Panel builders and electricians feed rows of modular circuit breakers from one phase. Looped jumper wires are slow to fit, and every loop adds a doubtful connection. They need a single-pole pin busbar: a rigid, insulated bar with a row of bare contact pins that feeds twelve breakers at once.

The installer opens the terminals, pushes the bar home by hand and tightens the screws. The breakers carry it. When it is pulled out again, insulation and conductor must come away together. Many rows are shorter than twelve, so it must be possible to saw the bar between any two pins on site and close the cut end again by hand, without tools or glue. It works inside a distribution board, protected by a fuse upstream.

| Item | Target or limit |
| --- | --- |
| Breaker terminals (given) | 12 at 18 mm pitch; each takes a flat pin 4 mm wide, 1.5 mm thick, 11.5 mm deep |
| Current | 100 A in air at 40 °C |
| Loss, full current from end pin to end pin | at most 4 W |
| Insulation voltage | 500 V |
| Creepage round the closure of each end, new or cut | at least 5 mm |
| Touch protection, all pins in terminals | IP20 |
| Glow-wire test of insulation | 960 °C |
| Height above breaker housings | at most 20 mm |
| Reach either side of the pins' middle plane, to keep screws free | at most 4 mm |
| Reach beyond the end pins' centres, to keep the next terminal free | at most 12 mm |
| Push on top when fitting | 100 N |
| Pull on insulation when removing | 50 N |
| Volume | 300,000 a year |

## Design

**One strip for pins and spine**

The terminals fix the pins: 4 x 1.5 mm, twelve of them, 198 mm between the end centres. What I can choose is the conductor that joins them and everything that insulates it.

The worst electrical case is 100 A entering at one end pin and leaving at the other. Separate pins riveted to a bar would put two joints in that path, and each could heat up. I cut pins and spine from one piece of copper instead, so the spine is also 1.5 mm thick and only its height is free.

Warm copper has about 0.0206 ohm mm²/m. A pin is 16.3 mm long from tip to spine and has 6 mm² of section, so two pins lose at most 2 x 0.56 = 1.1 W. That leaves 2.9 W for the spine, which needs about 14 mm², or 9.4 mm of height. I take 11 mm. The spine then has 16.5 mm² and loses 0.0206 x 0.198 / 16.5 x 100² = 2.5 W. The total is 3.6 W.

Folding the spine double would halve its height to 5.5 mm. It would also add a long bend to a flat part, and the 20 mm height limit doesn't call for it.

The copper is hard-rolled ETP, because the pins get knocked. A 15 N sideways knock at a tip, with a 16.3 mm lever and a section modulus of 4 x 1.5² / 6 = 1.5 mm³, gives 163 MPa at the root. Hard copper yields at about 320 MPa. If one pin catches on a terminal's edge and takes the whole 100 N push, it buckles only at about 1,250 N (π²EI / 4L², I = 1.125 mm⁴).

At 300,000 a year the comb is stamped. One blow cuts the whole outline, so pitch errors don't add up from pin to pin. Pin roots, tips and spine corners get R 0.75 to spare punch and copper. The tips narrow to a flat of about 1.3 mm to find the openings.

**Insulation that cannot be pulled off**

I could mould plastic round the comb, but that means a mould over 200 mm long that seals round twelve pins in every cycle. An extruded U that slips over the spine is simpler, and it has the same section wherever the user saws it.

The difficulty is the 50 N pull. A lip under the spine would be the obvious hook, but the pins are as thick as the spine and fill the space where the lip would go. Holes in the spine with pegs through them would work, but every peg is one more piece to fit, and a 3 mm hole leaves only 8 x 1.5 = 12 mm² at that point. Leaving the job to the end closures fails as soon as one is taken off.

So I half-shear a pip out of the back of the spine over each pin, 3 mm across and 0.7 mm high. The metal is displaced, not removed, and 0.8 mm of the thickness stays joined. A ledge inside the sleeve's back leg lies 0.2 mm below the pips and reaches at least 0.6 mm under them, of which 0.2 mm is its rounded edge. Every pin has its own pip, so any sawn length is still held.

Snapping the comb in from below would mean forcing the legs apart by 0.6 mm. It slides in from one end instead, through a slot 2.4 mm wide: 1.5 mm of copper, 0.7 mm of pip and 0.2 mm of play. The ledge and a guide at the spine's lower edge leave 1.6 mm for the copper, so it has 0.1 mm of play and sits 0.4 mm in front of the middle.

The walls are 1 mm all round, which makes the sleeve 4.4 mm thick. A bead under the roof stands down 0.2 mm and bears on the spine, so the copper's top edge stays clear of the slot's rounded corners. With a 20 mm thumb on it, 100 N over the bead's 0.8 mm root is about 6 MPa, where PC-ABS yields at about 50 MPa. Its round crest touches on a much narrower line and may dent a little.

The legs run 4.8 mm below the spine. That makes the sleeve 17 mm high and leaves room under the copper, which I need at the ends.

For the material I look at the heat. The sleeve has about 81 cm² of outer surface. At 12 W/m²K the spine's 2.5 W warms it by 26 K, to about 66 °C. That is too near the limit of plain PVC, so I choose a V0 grade of PC-ABS. The sleeve is extruded, sawn to 211.5 mm and marked on the back midway between the pins, to show where to cut.

**An end that can be closed after a hacksaw**

A snap-on cap needs a recess, and a sawn end has none. A plug in the slot has only the 4.8 mm under the spine to hold in, because a bar sawn in one pass has copper flush with the plastic. I choose a thin hood that grips the outside by friction.

Each cheek carries two ribs, drawn 0.2 mm into the sleeve. The upper one presses near the roof, which backs the legs. The lower one presses near the open foot, where the legs would give way. A T-shaped peg therefore enters the slot under the spine and spans its 2.4 mm. The lower rib reaches only 2.5 mm, so the peg, 4.45 mm long, is between the legs first. The peg ends 0.3 mm short of the end pin, so the two pegs also centre the comb lengthwise.

I estimate a pull-off force of 23 N, falling to about 13 N once the plastic has relaxed in the warm. That leaves out the part of the cheek beyond the lower rib, which stiffens it somewhat. Both figures need testing.

The cap is symmetrical front to back, so one moulding serves both ends. It is injection moulded in V0 polyamide 6, which lets cheeks of about 0.64 mm spring. The tool pulls along the bar, so ribs, peg and pocket all run that way. The steel between peg and cheeks is about 1.1 mm thick over the peg's whole length, which is near the least I would accept.

At each end the copper stops 3 mm inside the sleeve. The creepage path runs along the slot, across the 1 mm leg and back under the lower part of the cheek. A saw leaves the copper flush, though, and cheeks of 2.5 mm would then keep only about 3.3 mm. Trimming the copper back would take a tool, so the lower part reaches 5.5 mm. A flush cut keeps 1 + 5.25 = 6.25 mm, of which a crooked cut may cost 1.25 mm. As supplied, with the comb shifted by its 0.3 mm, the path is 2.7 + 1 + 5.25 = 8.95 mm.

The way out under the foot of a cheek is shorter. It is 4.8 + 1 + 0.7 = 6.5 mm as supplied. After a flush cut it runs aslant down the leg's cut face and then under the cheek, √(4.8² + 1²) + 0.7 = 5.6 mm. Both are 0.2 mm less when the sleeve is lifted until its ledge meets the pips.

**Putting it together**

No fasteners or bought components are needed. The sleeve is sawn, cleaned and marked. The deburred comb slides in from one end with its pips above the ledge. The first cap is pressed on until its end wall seats, then the second. A slotted gauge checks pitch and pin projection.

**Check against the brief**

- Terminals: met. Twelve 4 x 1.5 mm pins at 18 mm pitch stand out 11.5 mm.
- 100 A at 40 °C: to be tested. The spine runs at 6 A/mm², but a feed pin carrying everything runs at 100 / 6 = 16.7 A/mm² and relies on its terminal to take the heat.
- Loss: met by calculation, 3.6 W.
- 500 V insulation: to be tested. The sleeve is 0.9 mm thick at the cutting marks.
- Creepage: met by calculation, at least 6.3 mm as supplied and 5.4 mm after a flush cut, or 5 mm if the cut is crooked by 1.25 mm.
- IP20: met with every pin in a terminal and the sleeve and both caps in place, as the 2.4 mm slot keeps out the 12 mm test finger. A spare pin is bare and needs a cover.
- Glow wire: to be tested on both plastics.
- Height: met, 17.7 mm.
- Reach either side of the pins: not shown yet. It is 3.4 mm at the back as drawn, and about 3.8 mm with 0.1 mm of play and the sprung cheeks, which I estimate to fan out by 0.3 mm at their lower mouth. That is to be measured; if it comes to more than 4 mm, the grip ribs must stand out less.
- Reach beyond the end pins: met as supplied, 9.2 mm, with one end cut at a mark, 9 + 2.1 + 0.3 = 11.4 mm, and with both ends cut, 9 + 2.1 = 11.1 mm. With its copper trimmed back at both ends, the sleeve could slide 2.5 mm along the comb and reach 13.6 mm, so the instructions say to leave the copper as sawn. The caps stand out 2.1 mm at the foot, which makes the bar 215.7 mm long. Twelve modules are 216 mm, so two bars fit end to end at unbroken pitch; with 2.4 mm they would be 0.3 mm too long.
- 100 N push: the pins and the bead's root hold by calculation; denting of the bead's crest is to be tested.
- 50 N pull: to be tested. I estimate that the legs open by up to 0.3 mm, at the very end, out of the 0.6 mm catch, whose outer 0.2 mm is rounded.
- Short circuit behind the upstream fuse: open. The buyer has to name the fuse, so that the energy it lets through can be checked against the 6 mm² pins.
- 300,000 a year: stamping, extrusion and moulding suit it, but the time to fit 600,000 caps and press the lock described below is still to be worked out.

One weak spot lies outside the table. Only the friction of one cap, an estimated 23 N when new, stops the sleeve sliding lengthwise along a clamped comb. That is too little, because a sleeve knocked along bares live copper. Once the comb is in and centred, the front leg must be pressed warm into the pit that each pip leaves in the copper, which locks any sawn length. The punch's shape, heat and depth have to be worked out by trial, and the lengthwise hold and the thinned wall's insulation need testing.

The model below doesn't have this lock yet, and that holds up its release.

design.py (build123d, millimetres) builds the pieces and their assembly, and ends with product, the parts list, where each made piece names the folder of its shop programs. Its other words: bodies: what moves as one, the first standing still; joins: how the copies of a body hold; flexible: thin and springy; order: each copy with the way it comes from, and how far; stands: false if it is held, hung or bolted down; mounted: what a wall, door or bench holds; part_of: the larger machine; yearly: how many are made in a year; spec: the ratings, loads, sizes and flows of such a product.

FILE: design.py
from math import radians, tan

from build123d import *


# Comb: the pitch is the module of DIN 43880 breakers, whose tunnel terminals take the 4 x 1.5 pins
PINS = 12
PITCH = 18
PIN_W = 4
PIN_FREE = 11.5
TIP_W = 2
TIP_H = 1.2
TIP_R = 2.5  # blends the tip into the pin's sides
CORNER_R = 0.75  # tips, pin roots and spine corners
COPPER_T = 1.5  # hard-rolled strip
SPINE_H = 11  # 16.5 mm2 for 100 A
SET_BACK = 3  # creepage from the copper to the profile's ends
PIP_D = 3  # a half-sheared pip over each pin catches on the profile's ledge
PIP_H = 0.7
PIP_DROP = 4  # from the spine's top edge

# Profile: a U into which the comb slides from one end, without spreading it
PROFILE_L = 211.5  # its ends lie in the caps
PROFILE_H = 17
PROFILE_R = 1
WALL = 1
SLOT_R = 0.2
SLOT_PLAY = 0.2  # behind the pips and under them
BEAD_H = 0.2  # a bead under the roof bears on the spine, clear of the slot's corners
GUIDE_PLAY = 0.1  # of the spine between the front leg and the back leg's ledge and guide
MARK_W = 0.3  # cutting marks on the back, midway between the pins
MARK_H = 12
MARK_DEPTH = 0.1

# End cap: one moulding for both ends
CAP_WALL = 0.7
CAP_LONG = 6.8  # reach over the profile above the step
CAP_SHORT = 5.5  # and below it, for creepage from copper sawn flush
STEP_Z = 7.2
STEP_R = 0.5
CROWN = 0.8  # reach past the profile at the top
HEEL = 2.1  # and at the foot, where the cheeks stand out as two fins; two bars fit end to end
END_WALL = 1.2  # between the fins
EDGE_R = 0.6
PLAY = 0.1  # each side of the profile
MOUTH = 0.25  # lead-in all round the pocket
RIBS = ((0.8, 2.5), (13, CAP_LONG))  # height and reach: they press where the peg, which enters first, and the roof back the legs
RIB_W = 1
LEAD_L = 1.5
GRIP = 0.2  # the cheeks are drawn unsprung, each rib so far into the profile
PEG_WALL = 0.8  # a T-shaped peg spans the slot under the spine, backs the legs and centres the comb
PEG_H = 4
PEG_NOSE = 0.6
PEG_PLAY = 0.3  # to the guide and to the end pin; it takes no pull on the profile
DRAFT = 0.5
STEP_DRAFT = 2

SLOT_W = COPPER_T + PIP_H + SLOT_PLAY
SLOT_H = PROFILE_H - WALL
PROFILE_T = SLOT_W + 2 * WALL
SPINE_TOP = SLOT_H - BEAD_H
LEDGE_W = SLOT_W - COPPER_T - GUIDE_PLAY
LEDGE_Z = SPINE_TOP - PIP_DROP - PIP_D / 2 - SLOT_PLAY
GUIDE_Z = SPINE_TOP - SPINE_H - SLOT_PLAY
COMB_Y = -LEDGE_W / 2  # the ledge sets the copper a little to the front
COMB_L = PROFILE_L - 2 * SET_BACK
COMB_H = PIN_FREE + SPINE_TOP
POCKET_W = PROFILE_T + 2 * PLAY
CAP_T = POCKET_W + 2 * CAP_WALL
CAP_H = PROFILE_H + CAP_WALL
PEG_TOP = GUIDE_Z - PEG_PLAY
PEG_L = (PROFILE_L - (PINS - 1) * PITCH - PIN_W) / 2 - PEG_PLAY
STANDING = (Align.CENTER, Align.MIN)
HANGING = (Align.CENTER, Align.MAX)


def make_comb():
    """Origin: midway along the line of the pin tips. The pips look to +y."""
    side, tip = PIN_W / 2, TIP_W / 2
    with BuildPart() as comb:
        with BuildSketch(Plane.XZ) as outline:
            with Locations((0, COMB_H)):
                Rectangle(COMB_L, SPINE_H, align=HANGING)
            with GridLocations(PITCH, 0, PINS, 1):
                Polygon((-tip, 0), (tip, 0), (side, TIP_H), (side, COMB_H), (-side, COMB_H), (-side, TIP_H), align=None)
            fillet(outline.vertices().group_by(Axis.Y)[1], TIP_R)
            tips, *_, roots, top = outline.vertices().group_by(Axis.Y)
            fillet(tips + roots + top, CORNER_R)
        extrude(amount=COPPER_T / 2, both=True)

        # Each pip leaves a pit in the front
        with BuildSketch(Plane.XZ.offset(COPPER_T / 2)) as pips:
            with Locations((0, COMB_H - PIP_DROP)), GridLocations(PITCH, 0, PINS, 1):
                Circle(PIP_D / 2)
        extrude(amount=-COPPER_T - PIP_H)
        extrude(pips.sketch, amount=-PIP_H, mode=Mode.SUBTRACT)
    return comb.part


def make_profile():
    """Origin: the middle of the slot's mouth."""
    with BuildPart() as profile:
        with BuildSketch(Plane.YZ) as section:
            Rectangle(PROFILE_T, PROFILE_H, align=STANDING)
            Rectangle(SLOT_W, SLOT_H, align=STANDING, mode=Mode.SUBTRACT)
            # The square ledge under the pips, and the guide at the spine's lower edge
            with Locations((SLOT_W / 2, LEDGE_Z - WALL), (SLOT_W / 2, GUIDE_Z)):
                Rectangle(LEDGE_W, WALL, align=(Align.MAX, Align.MIN))
            fillet(section.vertices().sort_by(Axis.Y)[:-2], SLOT_R)
            fillet(section.vertices().group_by(Axis.Y)[-1], PROFILE_R)
            # Bead
            with Locations((COMB_Y, SPINE_TOP)):
                Circle(WALL / 2, align=STANDING)
        extrude(amount=PROFILE_L / 2, both=True)

        # Cutting marks
        with BuildSketch(Plane.XZ.offset(-PROFILE_T / 2)):
            with Locations((0, PROFILE_H / 2)), GridLocations(PITCH, 0, PINS - 1, 1):
                Rectangle(MARK_W, MARK_H)
        extrude(amount=MARK_DEPTH, mode=Mode.SUBTRACT)
    return profile.part


def cheek_outline():
    """The cap from the front: stepped at its mouth, curved at its closed end."""
    step_rise = (CAP_LONG - CAP_SHORT) * tan(radians(STEP_DRAFT))
    heel, crown = (HEEL, 0), (CROWN, CAP_H)
    with BuildSketch(Plane.XZ) as cheek:
        with BuildLine():
            Polyline(crown, (-CAP_LONG, CAP_H), (-CAP_LONG, STEP_Z + step_rise), (-CAP_SHORT, STEP_Z), (-CAP_SHORT, 0), heel)
            TangentArc(heel, crown, tangent=(0, 1))
        make_face()
        fillet(cheek.vertices().sort_by_distance((-CAP_SHORT, STEP_Z))[0], STEP_R)
    return cheek.sketch


def make_end_cap():
    """Origin: the foot of the face that meets the profile's end. The mouth looks to -x."""
    outline = cheek_outline()
    crest, root = PROFILE_T / 2 - GRIP, POCKET_W / 2 + MOUTH / 2
    mouth = [(-CAP_LONG, 0, PROFILE_H), (-CAP_SHORT, -POCKET_W / 2, STEP_Z / 2), (-CAP_SHORT, POCKET_W / 2, STEP_Z / 2)]
    with BuildPart() as cap:
        # Hood
        with BuildSketch(Plane.YZ.offset(-CAP_LONG)) as hood:
            Rectangle(CAP_T, CAP_H, align=STANDING)
            fillet(hood.vertices().group_by(Axis.Y)[-1], PROFILE_R + CAP_WALL)
        extrude(amount=CAP_LONG + HEEL, taper=DRAFT)
        extrude(outline, amount=CAP_T, both=True, mode=Mode.INTERSECT)
        end_face = cap.faces().sort_by(Axis.X)[-1]
        fillet(end_face.edges().sort_by(Axis.Z)[1:], EDGE_R)

        # Recess between the fins
        with BuildSketch(Plane.YZ.offset(END_WALL)):
            Rectangle(PROFILE_T, CAP_H, align=STANDING)
        extrude(amount=HEEL, taper=-DRAFT, mode=Mode.SUBTRACT)

        # Pocket for the profile, with a lead-in at its mouth
        with BuildSketch(Plane.YZ) as pocket:
            Rectangle(POCKET_W, PROFILE_H, align=STANDING)
            fillet(pocket.vertices().group_by(Axis.Y)[-1], PROFILE_R)
        extrude(amount=-CAP_LONG, taper=-DRAFT, mode=Mode.SUBTRACT)
        chamfer([cap.edges().sort_by_distance(spot)[0] for spot in mouth], MOUTH)

        # Grip ribs, each with a ramp
        for z, reach in RIBS:
            with BuildSketch(Plane.XY.offset(z)):
                Polygon((0, crest), (0, root), (MOUTH - reach, root), (LEAD_L - reach, crest), align=None)
                mirror(about=Plane.XZ)
            extrude(amount=RIB_W / 2, both=True)

        # Peg, with a nose that leads it between the legs
        with BuildSketch(Plane.YZ):
            with Locations((0, PEG_TOP)):
                Rectangle(SLOT_W, PEG_WALL, align=HANGING)
                Rectangle(PEG_WALL, PEG_H, align=HANGING)
        extrude(amount=-PEG_L, taper=DRAFT)
        nose = cap.faces().sort_by_distance((-PEG_L, 0, PEG_TOP - PEG_WALL))[0].edges().sort_by(Axis.Y)
        chamfer([nose[0], nose[-1]], PEG_NOSE)
    return cap.part


if __name__ == "__main__":
    end_cap = make_end_cap()
    assembly = Compound(children=[
        Location((0, COMB_Y, 0)) * make_comb(),  # Comb-1
        Location((0, 0, PIN_FREE)) * make_profile(),  # Profile-1
        Location((PROFILE_L / 2, 0, PIN_FREE)) * end_cap,  # End cap-1
        Location((-PROFILE_L / 2, 0, PIN_FREE), (0, 0, 180)) * end_cap,  # End cap-2
    ])

product = {
    "name": "Pin comb busbar, one pole, 12 modules",
    "yearly": 300000,
    "pieces": {
        "Comb": {"folder": "comb", "material": "copper ETP", "finish": "copper"},  # in hard temper, R360
        "Profile": {"folder": "profile", "material": "PC-ABS V0", "finish": "#f0f0f0 plastic"},
        "End cap": {"folder": "end_cap", "material": "PA6 V0", "finish": "#e6ec18 plastic", "flexible": True},  # its thin cheeks spring
    },
    "bodies": {"bar": ["Comb-1", "Profile-1", "End cap-1", "End cap-2"]},
    # The comb is shut in by ledge, bead and pegs. The caps grip by friction, so that they come off and fit a sawn end
    "joins": [
        ["End cap-1", "Profile-1", "clamp"],
        ["End cap-2", "Profile-1", "clamp"],
    ],
    "order": [
        {"put": ["Profile-1"]},
        {"put": ["Comb-1"], "from": [1, 0, 0], "travel": PROFILE_L},
        {"put": ["End cap-1"], "from": [1, 0, 0], "travel": 2 * CAP_LONG},
        {"put": ["End cap-2"], "from": [-1, 0, 0], "travel": 2 * CAP_LONG},
    ],
    "stands": False,
    "mounted": ["Comb-1"],  # its pins are clamped in the breakers' terminals
    "part_of": "distribution board",
    "spec": {
        "size": [PROFILE_L + 2 * HEEL, None, PIN_FREE + CAP_H],
        "volts": 415,  # rated 100 A at 40 C, insulated for 500 V, and fused upstream
        "ip": 20,  # only once every pin is in a terminal or under a cover
        "loads": [
            {"on": "Profile-1", "newtons": 100, "way": [0, 0, -1], "at": [0, 0, PIN_FREE + PROFILE_H]},  # pushed home
            {"on": "Profile-1", "newtons": 50, "way": [0, 0, 1], "at": [0, 0, PIN_FREE + PROFILE_H]},  # pulled from loosened terminals
        ],
    },
}
